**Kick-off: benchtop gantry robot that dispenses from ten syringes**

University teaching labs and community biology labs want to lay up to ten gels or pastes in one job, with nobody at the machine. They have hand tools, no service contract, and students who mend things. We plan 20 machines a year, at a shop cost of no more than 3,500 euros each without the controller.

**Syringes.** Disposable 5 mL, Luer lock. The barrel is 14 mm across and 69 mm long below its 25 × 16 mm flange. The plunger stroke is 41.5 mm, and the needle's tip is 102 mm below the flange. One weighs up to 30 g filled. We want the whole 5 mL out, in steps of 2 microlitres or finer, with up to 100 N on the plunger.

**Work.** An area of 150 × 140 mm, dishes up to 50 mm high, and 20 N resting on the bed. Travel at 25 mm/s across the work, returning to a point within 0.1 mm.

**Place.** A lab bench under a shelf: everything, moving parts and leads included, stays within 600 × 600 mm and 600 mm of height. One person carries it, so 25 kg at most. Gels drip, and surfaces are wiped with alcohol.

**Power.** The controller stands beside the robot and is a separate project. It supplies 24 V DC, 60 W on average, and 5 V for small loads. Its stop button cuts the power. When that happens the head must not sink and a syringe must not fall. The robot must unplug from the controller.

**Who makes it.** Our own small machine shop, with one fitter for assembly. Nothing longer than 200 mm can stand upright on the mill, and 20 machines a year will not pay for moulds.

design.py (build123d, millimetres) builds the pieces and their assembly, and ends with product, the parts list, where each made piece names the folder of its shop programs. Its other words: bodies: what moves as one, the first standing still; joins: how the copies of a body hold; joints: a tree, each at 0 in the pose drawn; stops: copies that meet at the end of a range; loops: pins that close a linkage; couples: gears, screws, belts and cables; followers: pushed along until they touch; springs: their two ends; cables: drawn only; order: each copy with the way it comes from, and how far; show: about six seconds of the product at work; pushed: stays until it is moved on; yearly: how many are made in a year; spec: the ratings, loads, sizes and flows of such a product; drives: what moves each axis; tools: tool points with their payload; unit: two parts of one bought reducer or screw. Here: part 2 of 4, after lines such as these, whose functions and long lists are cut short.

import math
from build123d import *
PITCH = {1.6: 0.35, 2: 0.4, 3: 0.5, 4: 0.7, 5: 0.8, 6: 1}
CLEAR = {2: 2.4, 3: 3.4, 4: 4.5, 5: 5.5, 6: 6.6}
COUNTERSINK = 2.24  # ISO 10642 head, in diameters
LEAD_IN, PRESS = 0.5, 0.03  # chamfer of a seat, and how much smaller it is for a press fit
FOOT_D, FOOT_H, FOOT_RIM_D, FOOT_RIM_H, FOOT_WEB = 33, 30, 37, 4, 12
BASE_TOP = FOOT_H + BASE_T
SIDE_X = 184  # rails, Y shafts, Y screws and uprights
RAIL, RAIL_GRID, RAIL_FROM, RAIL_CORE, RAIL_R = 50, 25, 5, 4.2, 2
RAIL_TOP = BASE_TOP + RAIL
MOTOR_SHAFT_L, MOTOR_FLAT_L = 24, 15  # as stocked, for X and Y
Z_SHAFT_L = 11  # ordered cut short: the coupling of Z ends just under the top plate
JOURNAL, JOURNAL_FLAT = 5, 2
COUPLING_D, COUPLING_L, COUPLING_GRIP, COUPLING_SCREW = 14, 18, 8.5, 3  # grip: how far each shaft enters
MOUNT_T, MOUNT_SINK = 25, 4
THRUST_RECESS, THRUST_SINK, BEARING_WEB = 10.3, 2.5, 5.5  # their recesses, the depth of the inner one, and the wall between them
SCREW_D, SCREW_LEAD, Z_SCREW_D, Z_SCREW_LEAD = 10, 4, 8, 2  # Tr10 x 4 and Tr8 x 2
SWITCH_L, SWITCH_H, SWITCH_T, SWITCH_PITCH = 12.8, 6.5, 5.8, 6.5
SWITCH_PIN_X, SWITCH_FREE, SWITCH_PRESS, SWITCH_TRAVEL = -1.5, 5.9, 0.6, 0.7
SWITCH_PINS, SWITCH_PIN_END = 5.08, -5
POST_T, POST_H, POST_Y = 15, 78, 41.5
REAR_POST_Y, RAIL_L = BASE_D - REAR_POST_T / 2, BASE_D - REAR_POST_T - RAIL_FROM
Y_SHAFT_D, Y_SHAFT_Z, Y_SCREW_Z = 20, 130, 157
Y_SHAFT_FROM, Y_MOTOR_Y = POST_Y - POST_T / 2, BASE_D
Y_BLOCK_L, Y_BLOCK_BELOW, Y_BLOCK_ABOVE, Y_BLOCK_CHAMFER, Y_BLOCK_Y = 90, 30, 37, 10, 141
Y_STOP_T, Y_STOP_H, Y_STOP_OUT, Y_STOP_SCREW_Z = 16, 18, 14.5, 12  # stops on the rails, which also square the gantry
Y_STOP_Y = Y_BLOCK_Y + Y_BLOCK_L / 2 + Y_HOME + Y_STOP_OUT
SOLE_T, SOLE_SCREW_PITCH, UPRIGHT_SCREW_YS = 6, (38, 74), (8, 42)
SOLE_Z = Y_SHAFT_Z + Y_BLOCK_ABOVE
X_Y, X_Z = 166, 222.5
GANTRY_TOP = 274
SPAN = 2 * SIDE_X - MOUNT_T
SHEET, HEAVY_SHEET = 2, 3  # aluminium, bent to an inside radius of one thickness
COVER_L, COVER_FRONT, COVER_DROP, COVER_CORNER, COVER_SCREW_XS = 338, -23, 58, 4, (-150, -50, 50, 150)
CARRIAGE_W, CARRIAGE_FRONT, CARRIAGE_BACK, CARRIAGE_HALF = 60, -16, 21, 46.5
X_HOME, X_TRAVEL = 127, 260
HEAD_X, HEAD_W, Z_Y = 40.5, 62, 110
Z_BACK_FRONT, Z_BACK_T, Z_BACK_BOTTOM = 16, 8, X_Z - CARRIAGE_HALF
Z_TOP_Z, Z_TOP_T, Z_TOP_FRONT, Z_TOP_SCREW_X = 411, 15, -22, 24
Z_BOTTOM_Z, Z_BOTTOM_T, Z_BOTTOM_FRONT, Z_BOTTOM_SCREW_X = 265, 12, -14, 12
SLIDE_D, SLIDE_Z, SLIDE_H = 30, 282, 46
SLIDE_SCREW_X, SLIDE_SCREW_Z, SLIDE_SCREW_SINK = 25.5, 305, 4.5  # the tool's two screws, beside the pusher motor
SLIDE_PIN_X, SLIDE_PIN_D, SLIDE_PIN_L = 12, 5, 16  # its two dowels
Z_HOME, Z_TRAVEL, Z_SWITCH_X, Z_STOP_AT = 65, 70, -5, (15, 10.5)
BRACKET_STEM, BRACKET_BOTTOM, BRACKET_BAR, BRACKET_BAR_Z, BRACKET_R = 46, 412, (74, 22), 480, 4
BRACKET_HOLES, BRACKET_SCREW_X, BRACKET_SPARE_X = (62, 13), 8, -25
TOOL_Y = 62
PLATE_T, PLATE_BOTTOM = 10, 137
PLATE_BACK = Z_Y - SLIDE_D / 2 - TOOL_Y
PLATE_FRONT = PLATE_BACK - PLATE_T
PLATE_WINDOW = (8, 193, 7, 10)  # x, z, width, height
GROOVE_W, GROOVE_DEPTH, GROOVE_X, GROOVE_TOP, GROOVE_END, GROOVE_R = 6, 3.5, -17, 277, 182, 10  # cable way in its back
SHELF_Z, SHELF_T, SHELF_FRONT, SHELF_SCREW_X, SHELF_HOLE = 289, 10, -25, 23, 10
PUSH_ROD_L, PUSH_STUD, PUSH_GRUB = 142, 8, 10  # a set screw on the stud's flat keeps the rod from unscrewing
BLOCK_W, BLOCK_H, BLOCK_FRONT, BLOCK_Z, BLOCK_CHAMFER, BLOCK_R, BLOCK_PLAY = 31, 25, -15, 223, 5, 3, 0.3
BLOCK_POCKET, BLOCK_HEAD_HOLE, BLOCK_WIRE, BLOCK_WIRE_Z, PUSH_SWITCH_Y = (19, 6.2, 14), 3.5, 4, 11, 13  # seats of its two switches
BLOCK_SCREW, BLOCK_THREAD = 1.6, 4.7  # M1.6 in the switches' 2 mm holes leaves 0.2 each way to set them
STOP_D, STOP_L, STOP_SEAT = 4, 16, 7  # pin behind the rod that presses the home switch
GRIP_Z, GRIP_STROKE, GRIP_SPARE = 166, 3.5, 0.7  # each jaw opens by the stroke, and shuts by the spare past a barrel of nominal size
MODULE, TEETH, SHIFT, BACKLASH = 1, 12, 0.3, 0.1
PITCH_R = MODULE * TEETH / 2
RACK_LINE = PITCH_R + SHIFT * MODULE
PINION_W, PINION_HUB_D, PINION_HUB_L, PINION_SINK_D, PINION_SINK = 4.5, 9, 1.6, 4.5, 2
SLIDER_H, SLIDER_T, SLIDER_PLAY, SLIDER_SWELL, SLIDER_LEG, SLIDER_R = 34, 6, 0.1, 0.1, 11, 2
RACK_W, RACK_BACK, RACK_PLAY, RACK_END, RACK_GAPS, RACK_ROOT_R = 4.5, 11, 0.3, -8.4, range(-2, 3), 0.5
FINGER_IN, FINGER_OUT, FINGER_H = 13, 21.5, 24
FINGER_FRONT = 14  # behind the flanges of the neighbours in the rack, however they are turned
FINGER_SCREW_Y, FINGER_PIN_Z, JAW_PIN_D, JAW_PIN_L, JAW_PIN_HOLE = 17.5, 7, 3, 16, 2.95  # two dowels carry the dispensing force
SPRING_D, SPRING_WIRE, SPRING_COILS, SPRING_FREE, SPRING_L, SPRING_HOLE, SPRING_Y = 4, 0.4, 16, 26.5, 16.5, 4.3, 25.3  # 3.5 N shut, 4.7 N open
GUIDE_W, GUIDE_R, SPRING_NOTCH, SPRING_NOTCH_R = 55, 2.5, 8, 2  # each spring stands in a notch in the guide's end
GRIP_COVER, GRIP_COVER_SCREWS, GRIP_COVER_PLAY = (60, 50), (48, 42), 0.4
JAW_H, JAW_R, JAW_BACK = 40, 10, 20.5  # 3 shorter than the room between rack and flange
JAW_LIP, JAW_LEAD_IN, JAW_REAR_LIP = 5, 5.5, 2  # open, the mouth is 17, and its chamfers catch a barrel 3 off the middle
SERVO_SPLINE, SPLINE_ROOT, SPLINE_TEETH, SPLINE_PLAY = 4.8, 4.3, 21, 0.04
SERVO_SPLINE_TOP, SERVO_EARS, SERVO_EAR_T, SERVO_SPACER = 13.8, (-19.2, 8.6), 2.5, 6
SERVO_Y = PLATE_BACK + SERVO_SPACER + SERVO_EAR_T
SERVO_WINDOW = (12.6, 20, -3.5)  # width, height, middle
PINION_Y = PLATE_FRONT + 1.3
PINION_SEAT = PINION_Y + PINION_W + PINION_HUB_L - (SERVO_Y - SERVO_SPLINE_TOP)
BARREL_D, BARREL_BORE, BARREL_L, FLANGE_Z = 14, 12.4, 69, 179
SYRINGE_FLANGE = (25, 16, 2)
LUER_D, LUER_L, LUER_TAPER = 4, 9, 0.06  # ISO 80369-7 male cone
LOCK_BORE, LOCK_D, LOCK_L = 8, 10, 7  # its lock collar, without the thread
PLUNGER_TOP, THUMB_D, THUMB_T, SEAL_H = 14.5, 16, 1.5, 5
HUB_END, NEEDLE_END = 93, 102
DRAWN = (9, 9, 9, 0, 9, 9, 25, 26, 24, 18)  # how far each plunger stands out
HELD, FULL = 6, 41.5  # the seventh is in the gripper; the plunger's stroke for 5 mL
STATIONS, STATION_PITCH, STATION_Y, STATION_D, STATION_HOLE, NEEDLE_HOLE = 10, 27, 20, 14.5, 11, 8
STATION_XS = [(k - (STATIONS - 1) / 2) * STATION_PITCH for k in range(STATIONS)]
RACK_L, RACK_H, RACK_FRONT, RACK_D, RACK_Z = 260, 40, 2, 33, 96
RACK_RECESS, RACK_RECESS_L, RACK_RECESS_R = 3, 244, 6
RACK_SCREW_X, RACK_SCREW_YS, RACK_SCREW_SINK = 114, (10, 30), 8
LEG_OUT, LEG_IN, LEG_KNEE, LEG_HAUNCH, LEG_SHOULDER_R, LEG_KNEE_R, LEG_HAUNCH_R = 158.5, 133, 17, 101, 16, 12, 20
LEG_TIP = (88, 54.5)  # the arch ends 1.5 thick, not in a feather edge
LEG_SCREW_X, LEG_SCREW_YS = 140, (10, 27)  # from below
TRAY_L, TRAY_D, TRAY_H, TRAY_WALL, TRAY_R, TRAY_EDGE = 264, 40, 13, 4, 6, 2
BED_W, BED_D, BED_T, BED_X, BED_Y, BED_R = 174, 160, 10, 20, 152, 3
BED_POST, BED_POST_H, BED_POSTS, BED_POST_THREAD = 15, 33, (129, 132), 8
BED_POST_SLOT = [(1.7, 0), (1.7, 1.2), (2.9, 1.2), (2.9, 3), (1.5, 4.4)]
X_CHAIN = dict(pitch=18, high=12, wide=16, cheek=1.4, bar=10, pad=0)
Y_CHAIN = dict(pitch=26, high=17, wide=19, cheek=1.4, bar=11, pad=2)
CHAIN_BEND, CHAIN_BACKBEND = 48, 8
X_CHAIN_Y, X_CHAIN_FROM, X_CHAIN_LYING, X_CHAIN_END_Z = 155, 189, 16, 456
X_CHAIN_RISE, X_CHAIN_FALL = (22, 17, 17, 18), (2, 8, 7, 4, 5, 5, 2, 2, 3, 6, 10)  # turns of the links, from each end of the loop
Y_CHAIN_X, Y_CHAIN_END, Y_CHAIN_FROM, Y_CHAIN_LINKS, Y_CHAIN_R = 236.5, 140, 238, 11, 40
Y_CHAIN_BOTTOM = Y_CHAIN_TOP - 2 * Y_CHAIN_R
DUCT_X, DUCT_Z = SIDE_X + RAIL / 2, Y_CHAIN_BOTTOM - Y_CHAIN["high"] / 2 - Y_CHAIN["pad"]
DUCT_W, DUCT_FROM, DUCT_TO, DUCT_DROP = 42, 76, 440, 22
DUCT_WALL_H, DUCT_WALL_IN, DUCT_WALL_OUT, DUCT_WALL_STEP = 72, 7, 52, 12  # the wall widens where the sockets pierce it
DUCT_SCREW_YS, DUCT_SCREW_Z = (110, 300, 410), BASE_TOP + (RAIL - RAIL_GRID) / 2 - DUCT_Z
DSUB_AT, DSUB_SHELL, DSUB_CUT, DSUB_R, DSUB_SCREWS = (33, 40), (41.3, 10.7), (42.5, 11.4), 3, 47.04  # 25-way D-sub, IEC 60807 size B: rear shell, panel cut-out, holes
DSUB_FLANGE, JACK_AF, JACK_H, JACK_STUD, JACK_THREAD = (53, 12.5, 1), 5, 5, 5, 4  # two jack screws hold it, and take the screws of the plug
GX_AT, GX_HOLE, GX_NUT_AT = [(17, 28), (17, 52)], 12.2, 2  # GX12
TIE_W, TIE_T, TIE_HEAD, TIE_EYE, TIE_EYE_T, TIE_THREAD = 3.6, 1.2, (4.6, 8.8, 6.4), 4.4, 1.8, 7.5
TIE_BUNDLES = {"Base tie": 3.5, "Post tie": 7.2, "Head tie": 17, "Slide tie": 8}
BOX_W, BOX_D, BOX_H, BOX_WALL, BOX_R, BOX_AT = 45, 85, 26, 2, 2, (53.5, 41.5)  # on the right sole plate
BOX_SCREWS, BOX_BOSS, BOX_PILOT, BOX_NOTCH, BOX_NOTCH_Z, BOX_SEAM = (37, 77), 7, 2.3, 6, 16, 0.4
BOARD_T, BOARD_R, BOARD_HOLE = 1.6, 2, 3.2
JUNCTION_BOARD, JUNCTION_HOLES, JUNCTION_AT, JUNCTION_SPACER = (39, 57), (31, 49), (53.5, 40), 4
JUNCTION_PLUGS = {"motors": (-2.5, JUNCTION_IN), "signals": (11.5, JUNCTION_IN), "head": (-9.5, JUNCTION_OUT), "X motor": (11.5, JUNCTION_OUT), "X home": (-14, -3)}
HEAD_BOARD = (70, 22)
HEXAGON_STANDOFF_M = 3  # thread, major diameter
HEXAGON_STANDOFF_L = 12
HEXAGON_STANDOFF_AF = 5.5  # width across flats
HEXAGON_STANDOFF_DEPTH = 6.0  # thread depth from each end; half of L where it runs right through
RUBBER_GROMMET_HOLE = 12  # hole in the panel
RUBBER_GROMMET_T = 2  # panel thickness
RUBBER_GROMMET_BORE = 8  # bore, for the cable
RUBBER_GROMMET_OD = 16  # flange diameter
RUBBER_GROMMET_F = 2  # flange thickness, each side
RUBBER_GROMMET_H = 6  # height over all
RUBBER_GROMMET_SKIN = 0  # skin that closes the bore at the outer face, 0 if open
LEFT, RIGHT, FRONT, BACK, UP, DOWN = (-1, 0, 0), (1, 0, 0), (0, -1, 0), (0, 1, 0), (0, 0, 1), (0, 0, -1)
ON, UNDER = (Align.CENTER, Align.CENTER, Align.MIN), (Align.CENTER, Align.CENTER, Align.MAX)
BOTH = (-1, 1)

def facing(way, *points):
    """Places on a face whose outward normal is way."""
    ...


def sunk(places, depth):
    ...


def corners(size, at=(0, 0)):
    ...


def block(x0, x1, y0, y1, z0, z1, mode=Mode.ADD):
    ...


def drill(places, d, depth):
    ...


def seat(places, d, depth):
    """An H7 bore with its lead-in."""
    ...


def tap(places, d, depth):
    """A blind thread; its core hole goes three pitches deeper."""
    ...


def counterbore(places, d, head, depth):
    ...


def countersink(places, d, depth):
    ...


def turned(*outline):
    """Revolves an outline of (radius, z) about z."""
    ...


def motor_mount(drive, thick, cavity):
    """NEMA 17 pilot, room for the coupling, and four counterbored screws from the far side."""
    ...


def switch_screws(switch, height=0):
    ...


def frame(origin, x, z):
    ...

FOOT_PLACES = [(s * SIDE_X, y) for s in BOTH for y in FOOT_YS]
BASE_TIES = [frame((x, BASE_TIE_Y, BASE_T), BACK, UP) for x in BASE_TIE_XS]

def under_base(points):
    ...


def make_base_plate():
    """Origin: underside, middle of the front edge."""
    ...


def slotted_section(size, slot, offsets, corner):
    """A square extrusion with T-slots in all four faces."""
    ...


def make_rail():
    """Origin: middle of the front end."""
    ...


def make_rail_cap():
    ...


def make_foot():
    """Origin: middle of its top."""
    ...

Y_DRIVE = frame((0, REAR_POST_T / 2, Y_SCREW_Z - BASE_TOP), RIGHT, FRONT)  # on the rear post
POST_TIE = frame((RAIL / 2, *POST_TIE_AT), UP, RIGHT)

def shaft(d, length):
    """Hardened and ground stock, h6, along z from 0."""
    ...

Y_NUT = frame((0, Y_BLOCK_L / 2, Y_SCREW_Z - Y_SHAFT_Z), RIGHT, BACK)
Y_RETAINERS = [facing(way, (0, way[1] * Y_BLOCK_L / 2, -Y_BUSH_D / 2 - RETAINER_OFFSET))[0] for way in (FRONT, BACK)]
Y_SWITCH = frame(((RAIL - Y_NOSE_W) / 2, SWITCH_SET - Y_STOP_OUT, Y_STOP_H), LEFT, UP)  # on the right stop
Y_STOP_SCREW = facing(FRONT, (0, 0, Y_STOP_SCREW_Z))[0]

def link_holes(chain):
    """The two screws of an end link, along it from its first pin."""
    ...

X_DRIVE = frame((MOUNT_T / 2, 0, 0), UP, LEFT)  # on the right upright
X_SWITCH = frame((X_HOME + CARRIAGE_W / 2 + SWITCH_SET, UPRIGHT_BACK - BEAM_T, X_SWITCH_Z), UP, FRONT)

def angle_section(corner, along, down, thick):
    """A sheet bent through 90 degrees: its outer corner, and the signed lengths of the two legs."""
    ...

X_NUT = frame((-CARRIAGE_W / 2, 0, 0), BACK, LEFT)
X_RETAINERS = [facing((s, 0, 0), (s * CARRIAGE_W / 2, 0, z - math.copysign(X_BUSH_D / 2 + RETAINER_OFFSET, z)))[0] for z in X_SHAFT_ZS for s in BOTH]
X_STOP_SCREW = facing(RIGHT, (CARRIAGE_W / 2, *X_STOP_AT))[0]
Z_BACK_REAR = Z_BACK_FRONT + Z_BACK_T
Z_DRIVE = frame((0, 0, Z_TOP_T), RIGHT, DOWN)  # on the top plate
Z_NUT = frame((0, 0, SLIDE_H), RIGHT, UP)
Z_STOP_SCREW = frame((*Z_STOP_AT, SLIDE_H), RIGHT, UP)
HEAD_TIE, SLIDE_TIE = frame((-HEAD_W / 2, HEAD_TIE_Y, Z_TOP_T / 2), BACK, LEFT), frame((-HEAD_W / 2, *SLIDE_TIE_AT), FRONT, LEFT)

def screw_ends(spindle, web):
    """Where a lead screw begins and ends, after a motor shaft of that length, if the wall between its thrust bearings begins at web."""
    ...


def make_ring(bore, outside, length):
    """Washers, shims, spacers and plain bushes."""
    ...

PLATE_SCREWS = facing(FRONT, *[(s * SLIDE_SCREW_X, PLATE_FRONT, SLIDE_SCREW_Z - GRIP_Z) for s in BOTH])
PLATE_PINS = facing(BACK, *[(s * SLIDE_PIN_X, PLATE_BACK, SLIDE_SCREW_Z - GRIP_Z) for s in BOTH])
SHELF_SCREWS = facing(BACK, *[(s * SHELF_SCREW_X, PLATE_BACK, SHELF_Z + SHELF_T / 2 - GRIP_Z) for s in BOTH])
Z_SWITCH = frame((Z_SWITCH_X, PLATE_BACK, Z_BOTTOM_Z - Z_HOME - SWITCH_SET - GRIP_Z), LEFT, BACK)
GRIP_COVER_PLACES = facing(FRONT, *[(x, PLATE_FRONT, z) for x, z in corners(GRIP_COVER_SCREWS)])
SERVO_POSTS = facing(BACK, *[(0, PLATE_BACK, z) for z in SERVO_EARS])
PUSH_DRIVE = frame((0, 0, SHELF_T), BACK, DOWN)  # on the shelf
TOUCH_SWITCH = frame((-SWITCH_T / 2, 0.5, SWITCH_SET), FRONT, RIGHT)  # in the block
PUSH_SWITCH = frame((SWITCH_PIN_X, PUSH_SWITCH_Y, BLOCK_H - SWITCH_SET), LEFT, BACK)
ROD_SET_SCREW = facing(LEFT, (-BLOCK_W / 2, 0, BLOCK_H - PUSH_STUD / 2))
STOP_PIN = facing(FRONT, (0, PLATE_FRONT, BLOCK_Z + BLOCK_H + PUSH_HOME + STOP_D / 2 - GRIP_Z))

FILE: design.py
def groove_floor():
    """From beyond the left edge, round a bend and down to the servo."""
    end = (GROOVE_X, GROOVE_END + GROOVE_W - GRIP_Z)
    with BuildSketch(Plane.XZ.offset(GROOVE_DEPTH - PLATE_BACK)) as floor:
        with BuildLine():
            FilletPolyline((-HEAD_W / 2 - GROOVE_W, GROOVE_TOP - GRIP_Z), (GROOVE_X, GROOVE_TOP - GRIP_Z), end, radius=GROOVE_R)
        trace(line_width=GROOVE_W)
        with Locations(end):
            Circle(GROOVE_W / 2)
    return floor.sketch


GUIDE_FLOOR = Plane.XZ.offset(-PLATE_FRONT - SLIDER_T - SLIDER_PLAY)


def guide_floor():
    """The two fingers slide in it."""
    with BuildSketch(GUIDE_FLOOR) as floor:
        RectangleRounded(GUIDE_W, SLIDER_H + SLIDER_PLAY + SLIDER_SWELL, GUIDE_R)
    return floor.sketch


def notches_floor():
    with BuildSketch(GUIDE_FLOOR) as floor:
        RectangleRounded(2 * (FINGER_IN + SPRING_L), SPRING_NOTCH, SPRING_NOTCH_R)
    return floor.sketch


def make_tool_plate():
    """Origin: on the syringe's axis, level with the pinion."""
    with BuildPart() as plate:
        block(-HEAD_W / 2, HEAD_W / 2, PLATE_FRONT, PLATE_BACK, PLATE_BOTTOM - GRIP_Z, SLIDE_Z + SLIDE_H - GRIP_Z)
        for floor in (guide_floor(), notches_floor()):
            extrude(floor, SLIDER_T + SLIDER_PLAY, dir=FRONT, mode=Mode.SUBTRACT)
        with BuildSketch(Plane.XZ.offset(-PLATE_FRONT)):
            with Locations((0, SERVO_WINDOW[2])):
                RectangleRounded(*SERVO_WINDOW[:2], 4)
            with Locations((PLATE_WINDOW[0], PLATE_WINDOW[1] - GRIP_Z)):
                RectangleRounded(*PLATE_WINDOW[2:], GUIDE_R)
        extrude(amount=-PLATE_T, mode=Mode.SUBTRACT)
        counterbore(PLATE_SCREWS, 4, SLIDE_SCREW_SINK, PLATE_T)
        countersink(SHELF_SCREWS, 4, PLATE_T)
        drill(GRIP_COVER_PLACES, 3, PLATE_T)  # M3
        tap(switch_screws(Z_SWITCH) + SERVO_POSTS, 2, 5.5)
        seat(STOP_PIN, STOP_D - PRESS, PLATE_T)
        seat(PLATE_PINS, SLIDE_PIN_D - PRESS, PLATE_T)
        extrude(groove_floor(), GROOVE_DEPTH, dir=BACK, mode=Mode.SUBTRACT)
    return plate.part


def make_shelf():
    """Origin: on the syringe's axis, at the underside."""
    with BuildPart() as shelf:
        block(-HEAD_W / 2, HEAD_W / 2, SHELF_FRONT, PLATE_FRONT, 0, SHELF_T)
        motor_mount(PUSH_DRIVE, SHELF_T, 2.5)
        drill([Pos(0, 0, SHELF_T)], SHELF_HOLE, SHELF_T)
        tap(facing(BACK, *[(s * SHELF_SCREW_X, PLATE_FRONT, SHELF_T / 2) for s in BOTH]), 4, 11.5)
    return shelf.part


def make_pusher_rod():
    """Tr8 x 2 with a flatted M5 end, and a slot for a driver in its top; its shoulder on z = 0."""
    with BuildPart() as rod:
        r = Z_SCREW_D / 2
        turned((0, -PUSH_STUD), (2, -PUSH_STUD), (2.5, 0.5 - PUSH_STUD), (2.5, 0), (r, 0), (r, PUSH_ROD_L - 1), (r - 1, PUSH_ROD_L), (0, PUSH_ROD_L))
        block(-r, -JOURNAL_FLAT, -r, r, -PUSH_STUD, -1, Mode.SUBTRACT)
        block(-r, r, -0.5, 0.5, PUSH_ROD_L - 1.5, PUSH_ROD_L, Mode.SUBTRACT)
    return rod.part


def make_pusher_block():
    """Origin: on the syringe's axis, at the underside. Its back slides on the tool plate."""
    with BuildPart() as pusher:
        back = PLATE_FRONT - BLOCK_PLAY
        block(-BLOCK_W / 2, BLOCK_W / 2, BLOCK_FRONT, back, 0, BLOCK_H)
        fillet(pusher.edges().filter_by(Axis.Z).group_by(Axis.Y)[0], BLOCK_R)
        with BuildSketch(Plane.YZ):
            Polygon((BLOCK_FRONT, 0), (BLOCK_FRONT + BLOCK_CHAMFER, 0), (BLOCK_FRONT, BLOCK_CHAMFER), align=None)
        extrude(amount=BLOCK_W, both=True, mode=Mode.SUBTRACT)
        long, wide, deep = BLOCK_POCKET
        with BuildSketch():
            with Locations((TOUCH_SWITCH.position.X + wide / 2, TOUCH_SWITCH.position.Y)):
                RectangleRounded(wide, long, GUIDE_R)
        extrude(amount=deep, mode=Mode.SUBTRACT)
        drill(switch_screws(TOUCH_SWITCH), BLOCK_SCREW, BLOCK_THREAD)  # M1.6
        drill(switch_screws(TOUCH_SWITCH, -BLOCK_THREAD), BLOCK_HEAD_HOLE, BLOCK_W / 2)
        drill(switch_screws(TOUCH_SWITCH, (BLOCK_W + SWITCH_T) / 2), BLOCK_HEAD_HOLE, BLOCK_W / 2)
        with BuildSketch(Plane.XY.offset(BLOCK_H)):
            with Locations((PUSH_SWITCH.position.X, PUSH_SWITCH_Y + wide / 2)):
                RectangleRounded(long, wide, GUIDE_R)
        extrude(amount=-deep, mode=Mode.SUBTRACT)
        tap(switch_screws(PUSH_SWITCH), BLOCK_SCREW, BLOCK_THREAD)
        drill(switch_screws(PUSH_SWITCH, back - PUSH_SWITCH_Y), BLOCK_HEAD_HOLE, back - PUSH_SWITCH_Y)
        drill([Pos(0, 0, BLOCK_H)], 5, BLOCK_H - deep)  # M5
        drill(ROD_SET_SCREW, 3, BLOCK_W / 2)  # M3
        drill(facing(RIGHT, (BLOCK_W / 2, 0, BLOCK_WIRE_Z)), BLOCK_WIRE, BLOCK_W / 2)
        drill(facing(BACK, (0, back, BLOCK_H / 2)), CLEAR[2], back)  # wire way between the switches
    return pusher.part


# ---------------------------------------------------------------- gripper

FINGER_SCREW = facing(RIGHT, (FINGER_OUT, FINGER_SCREW_Y, 0))
FINGER_PINS = facing(RIGHT, *[(FINGER_OUT, FINGER_SCREW_Y, s * FINGER_PIN_Z) for s in BOTH])
SPRING_SEAT = facing(RIGHT, (FINGER_IN, SPRING_Y, 0))
JAW_Z = FLANGE_Z - JAW_H / 2 - GRIP_Z
FLANK = math.radians(20)
SLIDER = Plane.XZ.offset(-PLATE_FRONT - SLIDER_PLAY / 2)
RACK_FACE = SLIDER.offset(RACK_W - SLIDER_T)


def slider_blank():
    """A C whose toes carry the jaw's load on the guide, and meet those of the other finger when the gripper is empty."""
    top, toe, tip = SLIDER_H / 2, RACK_BACK + RACK_PLAY, RACK_LINE - MODULE
    with BuildSketch() as blank:
        Polygon((RACK_END, RACK_BACK), (RACK_END, tip), (SLIDER_LEG, tip), (SLIDER_LEG, -toe), (GRIP_SPARE, -toe), (GRIP_SPARE, -top),
                (FINGER_OUT, -top), (FINGER_OUT, top), (GRIP_SPARE, top), (GRIP_SPARE, RACK_BACK), align=None)
        fillet([v for v in blank.vertices() if v.X > 0 and abs(v.Y) < top or v.Y == RACK_BACK], SLIDER_R)
    return blank.sketch


def rack_gap():
    """Height of the centre of a gap's round root, and the gap's half width at the tips."""
    half = math.pi * MODULE / 4 + BACKLASH / 2
    return RACK_LINE + (half - RACK_ROOT_R / math.cos(FLANK)) / math.tan(FLANK), half + MODULE * math.tan(FLANK)


def rack_relief():
    """The rack is thinner than the slider, so that a small cutter reaches through it."""
    with BuildSketch(RACK_FACE) as floor:
        with Locations((SLIDER_LEG, SLIDER_H / 2 - SLIDER_R * 2)):
            RectangleRounded(SLIDER_LEG - RACK_END + 2 * SLIDER_R, SLIDER_H / 2, SLIDER_R, align=Align.MAX)
    return floor.sketch


def make_finger():
    """The right one, with its rack above the pinion; turned over, it is the left. Origin: as the tool plate's."""
    with BuildPart() as finger:
        tip, (root, half) = RACK_LINE - MODULE, rack_gap()
        x, z = RACK_ROOT_R * math.cos(FLANK), root + RACK_ROOT_R * math.sin(FLANK)
        with BuildSketch(SLIDER):
            add(slider_blank())
            with Locations(*[(k * math.pi * MODULE, 0) for k in RACK_GAPS]):
                Polygon((-half, tip), (half, tip), (x, z), (-x, z), align=None, mode=Mode.SUBTRACT)
                with Locations((0, root)):
                    Circle(RACK_ROOT_R, mode=Mode.SUBTRACT)
        extrude(amount=-SLIDER_T)
        extrude(rack_relief(), SLIDER_T - RACK_W, dir=FRONT, mode=Mode.SUBTRACT)
        block(FINGER_IN, FINGER_OUT, FINGER_FRONT, PLATE_FRONT + SLIDER_PLAY / 2, -FINGER_H / 2, FINGER_H / 2)
        drill(FINGER_SCREW, CLEAR[3], FINGER_OUT - FINGER_IN)
        drill(FINGER_PINS, JAW_PIN_HOLE, FINGER_OUT - FINGER_IN)
        drill(sunk(SPRING_SEAT, FINGER_IN - FINGER_OUT), SPRING_HOLE, FINGER_OUT - FINGER_IN)
    return finger.part


def make_jaw():
    """Half the sleeve. Origin: on the syringe's axis, at half the height; turned over, it is the left one."""
    with BuildPart() as jaw:
        with BuildSketch():
            Circle(JAW_R)
            Rectangle(FINGER_IN, JAW_BACK, align=Align.MIN)
            Circle(BARREL_D / 2, mode=Mode.SUBTRACT)
            with Locations((STATION_PITCH - GRIP_STROKE, 0)):  # even when open, it passes the neighbour's flange by 1
                Circle(STATION_PITCH - GRIP_STROKE - JAW_R, mode=Mode.SUBTRACT)
            Polygon((JAW_REAR_LIP, JAW_BACK), (-JAW_BACK, JAW_BACK), (-JAW_BACK, -JAW_BACK), (JAW_LIP + JAW_BACK - JAW_LEAD_IN, -JAW_BACK),
                    (JAW_LIP, -JAW_LEAD_IN), (JAW_LIP, 0), (JAW_REAR_LIP, 0), align=None, mode=Mode.SUBTRACT)
        extrude(amount=JAW_H / 2, both=True)
        holes = lambda *steps: facing(RIGHT, *[(FINGER_IN, FINGER_SCREW_Y, k * FINGER_PIN_Z) for k in steps])
        drill(holes(-1, 1), 3, FINGER_IN)  # M3
        drill(holes(-2, 0, 2), JAW_PIN_HOLE, FINGER_IN)
    return jaw.part


def make_jaw_spring():
    """Shuts a jaw; along z from its seat in the finger."""
    return make_ring(SPRING_D - 2 * SPRING_WIRE, SPRING_D, SPRING_L)


def gear_outline():
    """Involute teeth of 20 degrees, one of them on +y."""
    base, tip, root = PITCH_R * math.cos(FLANK), RACK_LINE + MODULE, RACK_LINE - 1.25 * MODULE
    involute = lambda r: math.tan(math.acos(base / r)) - math.acos(base / r)
    half = lambda r: (MODULE * (math.pi / 2 + 2 * SHIFT * math.tan(FLANK)) - BACKLASH) / (2 * PITCH_R) + involute(PITCH_R) - involute(max(r, base))
    at = lambda r, a: (r * math.sin(a), r * math.cos(a))
    radii = [base + (tip - base) * k / 4 for k in range(5)]
    with BuildSketch() as outline:
        with BuildLine():
            for k in range(TEETH):
                a, step = 2 * math.pi * k / TEETH, 2 * math.pi / TEETH
                Line(at(root, a - half(root)), at(base, a - half(base)))
                Spline(*[at(r, a - half(r)) for r in radii])
                ThreePointArc(at(tip, a - half(tip)), at(tip, a), at(tip, a + half(tip)))
                Spline(*[at(r, a + half(r)) for r in radii[::-1]])
                Line(at(base, a + half(base)), at(root, a + half(root)))
                ThreePointArc(at(root, a + half(root)), at(root, a + step / 2), at(root, a + step - half(root)))
        make_face()
    return outline.sketch


def spline(play=0):
    """Corners of the micro servo's 21-tooth spline."""
    return [tuple(Vector((d + play) / 2, 0).rotate(Axis.Z, 180 * k / SPLINE_TEETH))[:2] for k, d in enumerate([SERVO_SPLINE, SPLINE_ROOT] * SPLINE_TEETH)]


def make_pinion():
    """Front face on z = 0, hub below."""
    with BuildPart() as pinion:
        extrude(gear_outline(), PINION_W, dir=DOWN)
        Cylinder(PINION_HUB_D / 2, PINION_W + PINION_HUB_L, align=UNDER)
        drill([Pos()], CLEAR[2], PINION_W + PINION_HUB_L)
        drill([Pos()], PINION_SINK_D, PINION_SINK)
        with BuildSketch(Plane.XY.offset(-PINION_W - PINION_HUB_L)):
            Polygon(*spline(SPLINE_PLAY), align=None)
        extrude(amount=PINION_SEAT, mode=Mode.SUBTRACT)
    return pinion.part


def make_gripper_cover():
    """A frame that keeps fingers and springs in their guide. Origin: middle of the rear face."""
    with BuildPart() as cover:
        inner, outer = FINGER_IN - GRIP_SPARE - GRIP_COVER_PLAY, FINGER_OUT + GRIP_STROKE + GRIP_COVER_PLAY
        with BuildSketch():
            RectangleRounded(*GRIP_COVER, GUIDE_R)
            with GridLocations(inner + outer, 0, 2, 1):
                Rectangle(outer - inner, FINGER_H + 2 * GRIP_COVER_PLAY, mode=Mode.SUBTRACT)
            with GridLocations(*GRIP_COVER_SCREWS, 2, 2):
                Circle(CLEAR[3] / 2, mode=Mode.SUBTRACT)
        extrude(amount=SHEET)
    return cover.part


def make_servo():
    """13 g servo: the ears' underside on z = 0, the output along z."""
    with BuildPart() as case:
        block(-16.7, 6.1, -6.1, 6.1, -15.9, 6.8)
        fillet(case.edges().filter_by(Axis.Z), 0.6)
        block(-21.45, 10.85, -6.1, 6.1, 0, SERVO_EAR_T)
        with Locations((0, 0, 6.8)):
            Cylinder(5.8, 4, align=ON)
        with Locations((-6.6, 0, 6.8)):
            Cylinder(2.8, 4, align=ON)
        drill([Pos(0, 0, 10.8)], SERVO_SPLINE + 0.1, 2)
        drill([Pos(x, 0, SERVO_EAR_T) for x in SERVO_EARS], 2.1, SERVO_EAR_T)
    return case.part


def make_servo_output():
    with BuildPart() as output:
        with BuildSketch(Plane.XY.offset(SERVO_SPLINE_TOP)):
            Polygon(*spline(), align=None)
        extrude(amount=-3)
        with Locations((0, 0, SERVO_SPLINE_TOP - 3)):
            Cylinder(SERVO_SPLINE / 2, 1.95, align=UNDER)
        drill([Pos(0, 0, SERVO_SPLINE_TOP)], 2, 4.2)
    return output.part


def make_switch():
    """A broad side on z = 0, the origin between its holes, the button toward +y."""
    with BuildPart() as case:
        block(-SWITCH_L / 2, SWITCH_L / 2, -1.5, SWITCH_H - 1.5, 0, SWITCH_T)
        chamfer(case.edges().filter_by(Axis.Z), 0.4)
        drill(switch_screws(Pos(), SWITCH_T), 2.05, SWITCH_T)
        drill(facing(BACK, (SWITCH_PIN_X, SWITCH_H - 1.5, SWITCH_T / 2)), 1.7, 2.2)
    return case.part


def make_switch_terminals():
    with BuildPart() as pins:
        with Locations(*[(k * SWITCH_PINS, SWITCH_PIN_END, SWITCH_T / 2) for k in (-1, 0, 1)]):
            Box(0.5, 3.5, 1.2, align=(Align.CENTER, Align.MIN, Align.CENTER))
    return pins.part


def make_switch_button():
    with BuildPart() as button:
        with Locations(*facing(BACK, (SWITCH_PIN_X, SWITCH_FREE, SWITCH_T / 2))):
            Cylinder(0.8, 2.1, align=UNDER)
        fillet(button.edges().group_by(Axis.Y)[-1], 0.3)
    return button.part


# ---------------------------------------------------------------- syringes, rack and bed

def luer(z):
    """Radius of the tip's cone."""
    return (LUER_D + LUER_TAPER * (z + BARREL_L + LUER_L)) / 2


def make_barrel():
    with BuildPart() as barrel:
        long, wide, thick = SYRINGE_FLANGE
        with BuildSketch():
            Ellipse(long / 2, wide / 2)
        extrude(amount=thick)
        turned((0, 0), (BARREL_D / 2, 0), (BARREL_D / 2, -BARREL_L), (luer(-BARREL_L), -BARREL_L), (LUER_D / 2, -BARREL_L - LUER_L), (0, -BARREL_L - LUER_L))
        turned((LOCK_BORE / 2, -BARREL_L), (LOCK_BORE / 2, -BARREL_L - LOCK_L), (LOCK_D / 2, -BARREL_L - LOCK_L), (LOCK_D / 2, -BARREL_L))
        drill([Pos(0, 0, thick)], BARREL_BORE, thick + BARREL_L - 1.5)
        drill([Pos()], 2, BARREL_L + LUER_L)
    return barrel.part


SEAL_Z = 1.5 - BARREL_L


def make_plunger():
    """Pushed fully home."""
    with BuildPart() as plunger:
        with BuildSketch(Plane.XY.offset(SEAL_Z + SEAL_H)):
            Rectangle(10, 1.2)
            Rectangle(1.2, 10)
        extrude(amount=PLUNGER_TOP - SEAL_Z - SEAL_H)
        with Locations((0, 0, SEAL_Z + SEAL_H)):
            Cylinder(BARREL_BORE / 2 - 0.2, 1, align=ON)
        with Locations((0, 0, PLUNGER_TOP)):
            Cylinder(THUMB_D / 2, THUMB_T, align=UNDER)
    return plunger.part


def make_seal():
    """Drawn as the bore squeezes it."""
    with BuildPart() as seal:
        r = BARREL_BORE / 2
        turned(*[(x, SEAL_Z + z) for x, z in ((0, 0), (r, 0), (r, 1.5), (r - 0.5, 2), (r - 0.5, 3), (r, 3.5), (r, SEAL_H), (0, SEAL_H))])
    return seal.part


def make_needle_hub():
    with BuildPart() as hub:
        mouth, tip = -BARREL_L - 2, -BARREL_L - LUER_L
        turned((luer(mouth), mouth), (3.5, mouth), (3.3, 10 - HUB_END), (0.9, -HUB_END), (0.4, -HUB_END), (0.4, 4 - HUB_END), (LUER_D / 2, tip - 3), (LUER_D / 2, tip))
    return hub.part


def make_cannula():
    with BuildPart() as cannula:
        turned((0.25, 4 - HUB_END), (0.4, 4 - HUB_END), (0.4, -NEEDLE_END), (0.25, -NEEDLE_END))
    return cannula.part


RACK_SCREWS = facing(UP, *[(s * RACK_SCREW_X, y - RACK_FRONT, RACK_H) for s in BOTH for y in RACK_SCREW_YS])
STATION_DEPTH = RACK_Z + RACK_H - (FLANGE_Z - BARREL_L)


def make_rack_beam():
    """Origin: middle of the lower front edge."""
    with BuildPart() as beam:
        with BuildSketch() as plan:
            Rectangle(RACK_L, RACK_D, align=(Align.CENTER, Align.MIN))
            with Locations((0, RACK_RECESS - RACK_RECESS_R)):
                SlotCenterToCenter(RACK_RECESS_L - 2, 2 * RACK_RECESS_R, mode=Mode.SUBTRACT)
        extrude(amount=RACK_H)
        stations = facing(UP, *[(x, STATION_Y - RACK_FRONT, RACK_H) for x in STATION_XS])
        drill(stations, STATION_HOLE, RACK_H)
        seat(stations, STATION_D, STATION_DEPTH)
        counterbore(RACK_SCREWS, 3, RACK_SCREW_SINK, RACK_H)
    return beam.part


LEG_H = RACK_Z - BASE_TOP


def make_rack_leg(side):
    """Half the arch. Origin: front of the foot, under its screws."""
    with BuildPart() as leg:
        at = lambda x, z: (side * (x - LEG_SCREW_X), z)
        with BuildSketch(Plane.XZ) as arch:
            Polygon(at(LEG_OUT, 0), at(LEG_OUT, LEG_H), at(LEG_TIP[0], LEG_H), at(*LEG_TIP), at(LEG_HAUNCH, LEG_TIP[1]), at(LEG_IN, LEG_KNEE), at(LEG_IN, 0), align=None)
            fillet(arch.vertices().sort_by_distance((*at(LEG_OUT, LEG_H), 0))[0], LEG_SHOULDER_R)
            fillet(arch.vertices().sort_by_distance((*at(LEG_IN, LEG_KNEE), 0))[0], LEG_KNEE_R)
            fillet(arch.vertices().sort_by_distance((*at(LEG_HAUNCH, LEG_TIP[1]), 0))[0], LEG_HAUNCH_R)
        extrude(amount=RACK_D, dir=BACK)
        tap(facing(DOWN, *[(0, y - RACK_FRONT, 0) for y in LEG_SCREW_YS]), 4, 11.5)
        tap(facing(UP, *[(at(RACK_SCREW_X, 0)[0], y - RACK_FRONT, LEG_H) for y in RACK_SCREW_YS]), 3, 9)
        drill(facing(UP, *[(at(x, 0)[0], STATION_Y - RACK_FRONT, LEG_H) for x in STATION_XS[-2:]]), NEEDLE_HOLE, LEG_H)  # for the last two needles
    return leg.part


def make_left_leg():
    return make_rack_leg(-1)


def make_right_leg():
    return make_rack_leg(1)


def make_drip_tray():
    """Lies under the needles and slides out to the front. Origin: middle of the underside."""
    with BuildPart() as tray:
        with BuildSketch():
            RectangleRounded(TRAY_L, TRAY_D, TRAY_R)
        extrude(amount=TRAY_H)
        chamfer(tray.edges().group_by(Axis.Z)[-1], TRAY_EDGE)
        with BuildSketch(Plane.XY.offset(TRAY_WALL)):
            RectangleRounded(TRAY_L - 2 * TRAY_WALL, TRAY_D - 2 * TRAY_WALL, TRAY_R + 1)
        extrude(amount=TRAY_H, mode=Mode.SUBTRACT)
    return tray.part


BED_SCREWS = facing(UP, *[(x, y, BED_T) for x, y in corners(BED_POSTS)])


def make_bed():
    with BuildPart() as bed:
        with BuildSketch():
            RectangleRounded(BED_W, BED_D, BED_R)
        extrude(amount=BED_T)
        counterbore(BED_SCREWS, 3, MOUNT_SINK, BED_T)
    return bed.part


def bed_post_section():
    with BuildSketch() as section:
        add(slotted_section(BED_POST, BED_POST_SLOT, (0,), 1))
        Circle((3 - PITCH[3]) / 2, mode=Mode.SUBTRACT)
    return section.sketch


def make_bed_post():
    with BuildPart() as post:
        extrude(bed_post_section(), BED_POST_H, dir=UP)
        drill(facing(DOWN, (0, 0, 0)) + facing(UP, (0, 0, BED_POST_H)), 3, BED_POST_THREAD)  # M3
    return post.part


# ---------------------------------------------------------------- wiring

DUCT_SCREWS = facing(RIGHT, *[(HEAVY_SHEET, y - DUCT_FROM, DUCT_SCREW_Z) for y in DUCT_SCREW_YS])
DUCT_L = DUCT_TO - DUCT_FROM
DUCT_RELIEF = 3 * HEAVY_SHEET
DSUB_PLACE = frame((DSUB_AT[0], DUCT_L, DSUB_AT[1]), UP, BACK)
DSUB_HOLES = [DSUB_PLACE * Pos(s * DSUB_SCREWS / 2, 0, -HEAVY_SHEET) * Rot(180, 0, 0) for s in BOTH]
GX_PLACES = facing(BACK, *[(x, DUCT_L - HEAVY_SHEET, z) for x, z in GX_AT])


def d_shape(long, wide):
    """Outline of a D-sub's shell, with ends at 10 degrees and its long side toward -y."""
    with BuildSketch() as outline:
        Trapezoid(long + 2 * DSUB_R * (math.tan(math.radians(50)) - 1), wide, 80)
        fillet(outline.vertices(), DSUB_R)
    return outline.sketch


def make_chain_tray():
    """Origin: front end, level with the floor, on the rail's face."""
    with BuildPart() as tray:
        t = HEAVY_SHEET
        extrude(Plane.XZ * angle_section((0, 0), DUCT_W, -DUCT_DROP, t), DUCT_L - DUCT_RELIEF, dir=BACK)
        extrude(Plane.YZ.offset(DUCT_WALL_IN) * angle_section((DUCT_L, -t), -DUCT_RELIEF - 1, DUCT_WALL_H + t, t), DUCT_W - DUCT_WALL_IN, dir=RIGHT)
        block(DUCT_W, DUCT_WALL_OUT, DUCT_L - t, DUCT_L, DUCT_WALL_STEP, DUCT_WALL_H)
        fillet([e for e in tray.edges().filter_by(Axis.Y) if e.center().Z > DUCT_WALL_STEP - 1], COVER_CORNER)
        drill(DUCT_SCREWS, CLEAR[5], t)
        drill(DSUB_HOLES, 3, t)  # M3
        drill(sunk(GX_PLACES, -t), GX_HOLE, t)
        extrude(DSUB_PLACE * d_shape(*DSUB_CUT), t, dir=FRONT, mode=Mode.SUBTRACT)
        drill(facing(UP, *[(Y_CHAIN_X - DUCT_X, Y_CHAIN_FROM + at - DUCT_FROM, 0) for at in link_holes(Y_CHAIN)]), 3, t)  # M3
    return tray.part


def tie_middle(bundle):
    """From a tie's screw to the middle of its bundle: along the wall, and off it."""
    return TIE_EYE + TIE_HEAD[0] + bundle / 2, (TIE_HEAD[2] + TIE_T + bundle) / 2


def tie_loop(bundle):
    along, off = tie_middle(bundle)
    return frame((along, 0, off), UP, RIGHT)


def make_cable_tie(bundle):
    """Drawn shut, its tail cut off. The bundle runs along y through the origin, and the eye lies toward -x and -z."""
    (high, wide, long), r = TIE_HEAD, bundle / 2
    with BuildPart() as tie:
        with Locations((-r - TIE_T / 2, 0, -r - high / 2)):
            Box(long, wide, high)
            fillet(tie.edges().filter_by(Axis.Z), long / 5)
            fillet(tie.faces().sort_by(Axis.Z)[0].edges(), TIE_T / 3)
            Box(TIE_T * 2, TIE_W + 0.6, high, mode=Mode.SUBTRACT)  # the slot for the tail
            Box(TIE_T, TIE_W, high)
        with BuildSketch(Plane.XZ):
            Circle(r + TIE_T)
            Rectangle(r + TIE_T, r + TIE_T, align=Align.MAX)
            Circle(r, mode=Mode.SUBTRACT)
            Rectangle(r, r, align=Align.MAX, mode=Mode.SUBTRACT)
        extrude(amount=TIE_W / 2, both=True)
        along, off = tie_middle(bundle)
        with BuildSketch(Plane((-off, 0, -along), BACK, RIGHT)):
            Circle(TIE_EYE)
            with Locations((0, TIE_EYE / 2 + 0.5)):
                Rectangle(1.4 * TIE_EYE, TIE_EYE + 1)
            Circle(TIE_EYE / 2, mode=Mode.SUBTRACT)
        extrude(amount=TIE_EYE_T)
    return tie.part


def over_plug(plug):
    """The point of the box's top that lies over a plug of the board."""
    return (*[u + board - box for u, board, box in zip(JUNCTION_PLUGS[plug], JUNCTION_AT, BOX_AT)], BOX_H)


BOX_GROMMETS = facing(UP, over_plug("head"), over_plug("X motor"))


def make_box_half(side):
    """Open below, and parted through the grommets: the halves slide out from under the X motor, and the cables stay plugged. Origin: middle of the whole rim."""
    with BuildPart() as box:
        seam = over_plug("head")[1]
        with BuildSketch():
            RectangleRounded(BOX_W, BOX_D, BOX_R)
        extrude(amount=BOX_H)
        chamfer(box.edges().group_by(Axis.Z)[-1], LEAD_IN)
        Box(BOX_W - 2 * BOX_WALL, BOX_D - 2 * BOX_WALL, BOX_H - BOX_WALL, align=ON, mode=Mode.SUBTRACT)
        with GridLocations(*BOX_SCREWS, 2, 2):
            Box(BOX_BOSS, BOX_BOSS, BOX_H - BOX_WALL, align=ON)
        drill(facing(DOWN, *[(x, y, 0) for x, y in corners(BOX_SCREWS)]), BOX_PILOT, 10)
        with BuildSketch(Plane.YZ.offset(-BOX_W / 2)):  # for the lead of the X switch
            SlotCenterPoint(((over_plug("X home")[1] + seam) / 2, BOX_NOTCH_Z), (seam, BOX_NOTCH_Z), BOX_NOTCH)
        extrude(amount=BOX_WALL, mode=Mode.SUBTRACT)
        drill(BOX_GROMMETS, RUBBER_GROMMET_HOLE, BOX_WALL)
        split(bisect_by=Plane(origin=(0, seam + side * BOX_SEAM / 2, 0), z_dir=(0, side, 0)))
    return box.part


def make_box_front():
    return make_box_half(-1)


def make_box_rear():
    return make_box_half(1)


def board(size, holes):
    with BuildPart() as pcb:
        with BuildSketch():
            RectangleRounded(*size, BOARD_R)
            with GridLocations(*holes, 2, 2):
                Circle(BOARD_HOLE / 2, mode=Mode.SUBTRACT)
        extrude(amount=BOARD_T)
    return pcb.part


def make_junction_board():
    return board(JUNCTION_BOARD, JUNCTION_HOLES)


def make_head_board():
    return board(HEAD_BOARD, BRACKET_HOLES)

def make_hexagon_standoff_standoff():
    up = (Align.CENTER, Align.CENTER, Align.MIN)
    with BuildPart() as standoff:
        Cylinder(0.59 * HEXAGON_STANDOFF_AF, HEXAGON_STANDOFF_L, align=up)
        chamfer(standoff.edges().filter_by(GeomType.CIRCLE), 0.08 * HEXAGON_STANDOFF_AF)  # turned ends, which cut the hexagon's corners
        with BuildSketch():
            RegularPolygon(HEXAGON_STANDOFF_AF / 2, 6, major_radius=False, rotation=30)
        extrude(amount=HEXAGON_STANDOFF_L, mode=Mode.INTERSECT)
        with Locations((0, 0, 0), (0, 0, HEXAGON_STANDOFF_L - HEXAGON_STANDOFF_DEPTH)):
            Cylinder(HEXAGON_STANDOFF_M / 2, HEXAGON_STANDOFF_DEPTH, align=up, mode=Mode.SUBTRACT)  # threads, at their major diameter
    return standoff.part


def make_rubber_grommet_grommet():
    with BuildPart() as grommet:
        with Locations((0, 0, RUBBER_GROMMET_F / 2), (0, 0, -RUBBER_GROMMET_T - RUBBER_GROMMET_F / 2)):
            Cylinder(RUBBER_GROMMET_OD / 2, RUBBER_GROMMET_F)
        fillet(grommet.edges(), 0.4 * RUBBER_GROMMET_F)
        with Locations((0, 0, -RUBBER_GROMMET_T / 2)):
            Cylinder(RUBBER_GROMMET_HOLE / 2, RUBBER_GROMMET_T)  # the groove that the panel sits in
        with Locations((0, 0, RUBBER_GROMMET_F - RUBBER_GROMMET_SKIN)):
            Cylinder(RUBBER_GROMMET_BORE / 2, RUBBER_GROMMET_H - RUBBER_GROMMET_SKIN, align=(Align.CENTER, Align.CENTER, Align.MAX), mode=Mode.SUBTRACT)
        rims = grommet.edges().filter_by(GeomType.CIRCLE).filter_by(lambda e: abs(e.radius - RUBBER_GROMMET_BORE / 2) < 0.01).sort_by(Axis.Z)
        fillet(rims[:1] if RUBBER_GROMMET_SKIN else rims, 0.2 * RUBBER_GROMMET_F)
    return grommet.part


def make_dsub():
    """Flange on z = 0 and up, rear shell and solder cups below."""
    with BuildPart() as socket:
        with BuildSketch():
            RectangleRounded(*DSUB_FLANGE[:2], 1)
            with GridLocations(DSUB_SCREWS, 0, 2, 1):
                Circle(1.55, mode=Mode.SUBTRACT)
        extrude(amount=DSUB_FLANGE[2])
        extrude(d_shape(39.8, 9.2), 7, dir=UP)
        extrude(Plane.XY.offset(7) * d_shape(39, 8.4), 5.5, dir=DOWN, mode=Mode.SUBTRACT)
        extrude(d_shape(*DSUB_SHELL), 4.5, dir=DOWN)
        Box(35, 4, 9, align=UNDER)
    return socket.part


def make_jack_screw():
    """Its shoulder on z = 0, the stud below."""
    with BuildPart() as screw:
        with BuildSketch():
            RegularPolygon(JACK_AF / 2, 6, major_radius=False, rotation=30)
        extrude(amount=JACK_H)
        Cylinder(3 / 2, JACK_STUD, align=UNDER)  # M3
        drill([Pos(0, 0, JACK_H)], 3, JACK_THREAD)  # M3
    return screw.part


def make_gx_socket():
    """The panel's inner face on z = 0; the plug comes from +z."""
    with BuildPart() as socket:
        turned((0, -6.5), (6, -6.5), (6, -2), (7.5, -2), (7.5, 0), (6, 0), (6, 9.5), (4.8, 9.5), (4.8, 1), (0, 1))
        with Locations((0, 0, -10)), PolarLocations(2.7, 4, 45):
            Cylinder(0.5, 17.5, align=ON)
    return socket.part


def make_gx_nut():
    with BuildPart() as nut:
        with BuildSketch(Plane.XY.offset(GX_NUT_AT)):
            RegularPolygon(7, 6, major_radius=False)
            Circle(6.04, mode=Mode.SUBTRACT)
        extrude(amount=2)
    return nut.part


def make_chain_link(pitch, high, wide, cheek, bar, pad, end=False):
    """Eyes at the origin, pins one pitch along x; it bends toward -z. An end link is open there, and has two screw holes in its back."""
    r, inner, play = high / 2, wide / 2 - 2 * cheek - 0.1, 0.1
    back, belly = (r * math.tan(math.radians(a / 2)) for a in (CHAIN_BACKBEND, CHAIN_BEND))  # shoulders that meet at the ends of the bend
    with BuildPart() as link:
        for eye, far, y in ((0, pitch, wide / 2 - cheek), (pitch, 0, inner)):
            with BuildSketch() as plate:
                Polygon((0, 0), (belly, -r), (pitch - belly, -r), (pitch, 0), (pitch - back, r), (back, r), align=None)
                with Locations((eye, 0)):
                    Circle(high / 3)
                with Locations((far, 0)):
                    Circle(high / 3 + play, mode=Mode.SUBTRACT)
                if not eye:
                    Circle(high / 6 + 0.03, mode=Mode.SUBTRACT)
            for s in BOTH:
                extrude(Plane.XZ.offset(-s * y) * plate.sketch, cheek, dir=(0, s, 0))
        for s in BOTH:
            with Locations((pitch / 2, s * (inner + cheek), 0)):
                Box(pitch - high - 1, cheek, high)
            with Locations(*facing((0, s, 0), (pitch, s * wide / 2, 0))):
                Cylinder(high / 6, cheek + play, align=UNDER)
        for z in (r - 1.2,) if end else (r - 1.2, -r):
            long = 14 if end else bar
            block((pitch - long) / 2, (pitch + long) / 2, -inner, inner, z, z + 1.2 + pad * end)
        if end:
            drill(facing(UP, *[(x, 0, r + pad) for x in link_holes(dict(pitch=pitch))]), CLEAR[3], 1.2 + pad)
    return link.part


def walk(start, heading, turns, pitch):
    """Pins of a chain in its plane; each link turns clockwise from the one before."""
    pins = [start]
    for turn in turns:
        heading -= turn
        pins.append((pins[-1][0] + pitch * math.cos(math.radians(heading)), pins[-1][1] + pitch * math.sin(math.radians(heading))))
    return pins


def headings(pins):
    return [math.degrees(math.atan2(b[1] - a[1], b[0] - a[0])) for a, b in zip(pins, pins[1:])]


def turns_of(pins):
    ways = headings(pins)
    return [(a - b + 180) % 360 - 180 for a, b in zip(ways, ways[1:])]


def x_chain_pins():
    """(x, z) from the right upright, along the cover and round the loop to the head."""
    pitch = X_CHAIN["pitch"]
    low = walk((X_CHAIN_FROM, GANTRY_TOP + X_CHAIN["high"] / 2), 180, [0] * X_CHAIN_LYING + list(X_CHAIN_RISE), pitch)
    high = walk((HEAD_X + pitch / 2, X_CHAIN_END_Z), 180, [0] + [-t for t in X_CHAIN_FALL], pitch)
    (ax, az), (bx, bz) = low[-1], high[-1]
    chord = math.dist(low[-1], high[-1])
    out = math.sqrt(pitch ** 2 - chord ** 2 / 4) / chord
    return low + [((ax + bx) / 2 - out * (bz - az), (az + bz) / 2 + out * (bx - ax))] + high[::-1]


def y_chain_pins(travel=0):
    """(y, z) from the tray, round the bend to the gantry, which has moved back by travel."""
    pitch, r = Y_CHAIN["pitch"], Y_CHAIN_R

    def halve(short, low, high):
        for _ in range(40):
            low, high = ((low + high) / 2, high) if short((low + high) / 2) else (low, (low + high) / 2)
        return low

    def laid(bend):
        def path(s):
            a = min(max(s / r, 0), math.pi)
            return (bend - min(s, 0) + max(s - math.pi * r, 0) - r * math.sin(a), Y_CHAIN_BOTTOM + r - r * math.cos(a))
        along = [bend - Y_CHAIN_FROM - pitch]
        for _ in range(Y_CHAIN_LINKS + 2):
            along.append(halve(lambda s: math.dist(path(s), path(along[-1])) < pitch, along[-1], along[-1] + 2 * pitch))
        return [path(s) for s in along]

    return laid(halve(lambda bend: laid(bend)[-2][0] < Y_CHAIN_END + travel, 0, Y_CHAIN_FROM))


# ---------------------------------------------------------------- fasteners

def make_screw(kind, d, length):
    """The face that bears on the work on z = 0 (the top of a countersunk head or a set screw), the shank below."""
    r, tip = d / 2, 0.12 * d
    cap = {1.6: 3, 2: 3.8, 3: 5.5, 4: 7, 5: 8.5, 6: 10}.get(d)
    head, top, key = {"ISO4762": (lambda: [(cap / 2, 0), (cap / 2, 0.9 * d), (cap * 0.45, d)], d, 0.8 * d),
                      "ISO7380": (lambda: [(0.95 * d, 0), (0.95 * d, 0.08 * d), (0.86 * d, 0.22 * d), (0.66 * d, 0.42 * d), (0.4 * d, 0.55 * d)], 0.55 * d, 0.62 * d),
                      "ISO10642": (lambda: [(COUNTERSINK * r, 0)], 0, 0.62 * d),
                      "ISO4026": (lambda: [], 0, 0.5 * d),
                      "TAPPING": (lambda: [(0.95 * d, 0), (0.95 * d, 0.48 * d), (0.62 * d, 0.83 * d)], 0.83 * d, 0.6 * d)}[kind]
    with BuildPart() as screw:
        turned((0, -length), (r - tip, -length), (r, tip - length), (r, -(COUNTERSINK - 1) * r if kind == "ISO10642" else 0), *head(), (0, top))
        with BuildSketch(Plane.XY.offset(top)):
            RegularPolygon(key / 2, 6, major_radius=False)
        extrude(amount=-0.45 * d, mode=Mode.SUBTRACT)
    return screw.part


def make_dowel(d, length):
    with BuildPart() as pin:
        shaft(d, length)
    return pin.part


def make_nut(d, flats, high):
    with BuildPart() as nut:
        with BuildSketch():
            RegularPolygon(flats / 2, 6, major_radius=False)
            Circle(d / 2, mode=Mode.SUBTRACT)
        extrude(amount=high)
    return nut.part


def make_slot_nut():
    """Its shoulders on z = 0, the slot along x."""
    with BuildPart() as nut:
        with BuildSketch(Plane.YZ.offset(-4)):
            Polygon((-4, 0), (-4, -2.4), (-2.7, -3.7), (2.7, -3.7), (4, -2.4), (4, 0), (2.7, 0), (2.7, 0.8), (-2.7, 0.8), (-2.7, 0), align=None)
        extrude(amount=11.5)
        drill([Pos(0, 0, 0.8)], 5, 4.5)
    return nut.part


# ---------------------------------------------------------------- places

BASE = Pos(0, 0, FOOT_H)
RAILS = [Pos(s * SIDE_X, RAIL_FROM, BASE_TOP + RAIL / 2) for s in BOTH]
FRONT_POSTS = [Pos(s * SIDE_X, POST_Y, RAIL_TOP) for s in BOTH]
REAR_POSTS = [Pos(s * SIDE_X, REAR_POST_Y, BASE_TOP) for s in BOTH]
Y_BLOCKS = [Pos(s * SIDE_X, Y_BLOCK_Y, Y_SHAFT_Z) for s in BOTH]
Y_STOPS = [Pos(s * SIDE_X, Y_STOP_Y, RAIL_TOP) for s in BOTH]
SOLES = [Pos(s * SIDE_X, Y_BLOCK_Y, SOLE_Z) for s in BOTH]
UPRIGHTS = [Pos(s * SIDE_X, X_Y, X_Z) for s in BOTH]
BEAM, CARRIAGE = Pos(0, X_Y, X_Z), Pos(HEAD_X, X_Y, X_Z)
Z_BACK, Z_TOP, Z_BOTTOM, SLIDE = (Pos(HEAD_X, Z_Y, z) for z in (Z_BACK_BOTTOM, Z_TOP_Z, Z_BOTTOM_Z, SLIDE_Z))
BRACKET = Pos(HEAD_X, Z_Y + Z_BACK_REAR, BRACKET_BAR_Z)
TOOL, SHELF, PUSHER = (Pos(HEAD_X, TOOL_Y, z) for z in (GRIP_Z, SHELF_Z, BLOCK_Z))
FINGERS = [TOOL, TOOL * Rot(0, 180, 0)]
PINION, SERVO = TOOL * frame((0, PINION_Y, 0), RIGHT, FRONT), TOOL * frame((0, SERVO_Y, 0), UP, FRONT)
RACK, BED, DUCT = Pos(0, RACK_FRONT, RACK_Z), Pos(BED_X, BED_Y, BASE_TOP + BED_POST_H), Pos(DUCT_X, DUCT_FROM, DUCT_Z)
SYRINGES = [Pos(x, TOOL_Y if k == HELD else STATION_Y, FLANGE_Z) for k, x in enumerate(STATION_XS)]
BOX, JUNCTION = SOLES[1] * Pos(*BOX_AT, SOLE_T), SOLES[1] * Pos(*JUNCTION_AT, SOLE_T + JUNCTION_SPACER)
HEAD_PCB = BRACKET * frame((0, HEAVY_SHEET + HEXAGON_STANDOFF_L, 0), LEFT, BACK)

# The four screw drives, Y left, Y right, X and Z: the motor's flange, the length of its shaft, and the distance to the wall between the thrust bearings
DRIVES = [*(post * Y_DRIVE for post in REAR_POSTS), UPRIGHTS[1] * X_DRIVE, Z_TOP * Z_DRIVE]
SHAFT_LS = [MOTOR_SHAFT_L] * 3 + [Z_SHAFT_L]
WEBS = [face + THRUST_SINK for face in [Y_MOTOR_Y - POST_Y - POST_T / 2] * 2 + [SPAN + MOUNT_T, Z_TOP_Z + Z_TOP_T - Z_BOTTOM_Z - Z_BOTTOM_T]]
SCREW_ENDS = [screw_ends(spindle, web) for spindle, web in zip(SHAFT_LS, WEBS)]
COUPLINGS = [drive * Pos(0, 0, spindle - COUPLING_GRIP) for drive, spindle in zip(DRIVES, SHAFT_LS)]
NUTS = [*(b * Y_NUT for b in Y_BLOCKS), CARRIAGE * X_NUT, SLIDE * Z_NUT]
BEARINGS = [p for drive, web in zip(DRIVES, WEBS) for p in (drive * Pos(0, 0, web) * Rot(180, 0, 0), drive * Pos(0, 0, web + BEARING_WEB))]
RETAINERS = [b * p for b in Y_BLOCKS for p in Y_RETAINERS] + [CARRIAGE * p for p in X_RETAINERS]
SWITCHES = [Y_STOPS[1] * Y_SWITCH, BEAM * X_SWITCH, TOOL * Z_SWITCH, PUSHER * PUSH_SWITCH, PUSHER * TOUCH_SWITCH]
STOP_SEATS = [*(stop * Y_STOP_SCREW for stop in Y_STOPS), CARRIAGE * X_STOP_SCREW, SLIDE * Z_STOP_SCREW]
STOP_OUTS = [Y_STOP_OUT, Y_STOP_OUT, (SPAN - CARRIAGE_W) / 2 - X_HOME, Z_TOP_Z - SLIDE_Z - SLIDE_H - Z_HOME]  # to the top of the head
TIES = {"Base tie": [BASE * p for p in BASE_TIES], "Post tie": [REAR_POSTS[1] * POST_TIE], "Head tie": [Z_TOP * HEAD_TIE], "Slide tie": [SLIDE * SLIDE_TIE]}

X_PINS, Y_PINS = x_chain_pins(), y_chain_pins()
cos, sin = (lambda a: math.cos(math.radians(a))), (lambda a: math.sin(math.radians(a)))
X_LINKS = [frame((x, X_CHAIN_Y, z), (cos(a), 0, sin(a)), (-sin(a), 0, cos(a))) for (x, z), a in zip(X_PINS, headings(X_PINS))]
Y_LINKS = [frame((Y_CHAIN_X, y, z), (0, cos(a), sin(a)), (0, -sin(a), cos(a))) for (y, z), a in zip(Y_PINS, headings(Y_PINS))]


def link_screws(links, chain):
    return [link * p for link in (links[0], links[-1]) for p in facing(DOWN, *[(x, 0, chain["high"] / 2 - 1.2) for x in link_holes(chain)])]


if __name__ == "__main__":
    cap, button, flat, grub = (lambda d, length, kind=kind: make_screw(kind, d, length) for kind in ("ISO4762", "ISO7380", "ISO10642", "ISO4026"))
    copies = lambda piece, places: [place * piece for place in places]
    within = lambda origins, places: [origin * place for origin in origins for place in places]
    washers = [drive * Pos(0, 0, end) for drive, (_, end) in zip(DRIVES, SCREW_ENDS)]
    ties = lambda name: copies(make_cable_tie(TIE_BUNDLES[name]), within(TIES[name], [tie_loop(TIE_BUNDLES[name])]))
    plungers = [p * Pos(0, 0, out) for p, out in zip(SYRINGES, DRAWN)]

    assembly = Compound(children=[
        BASE * make_base_plate(),  # Base plate-1
        *copies(make_foot(), [BASE * Pos(x, y, 0) for x, y in FOOT_PLACES]),  # Foot
        *copies(cap(6, 20), within([BASE], sunk(under_base(FOOT_PLACES), -FOOT_WEB))),  # Foot screw
        *copies(make_rail(), RAILS),  # Rail
        *copies(make_rail_cap(), within(RAILS, [frame((0, 0, 0), RIGHT, FRONT)])),  # Rail cap
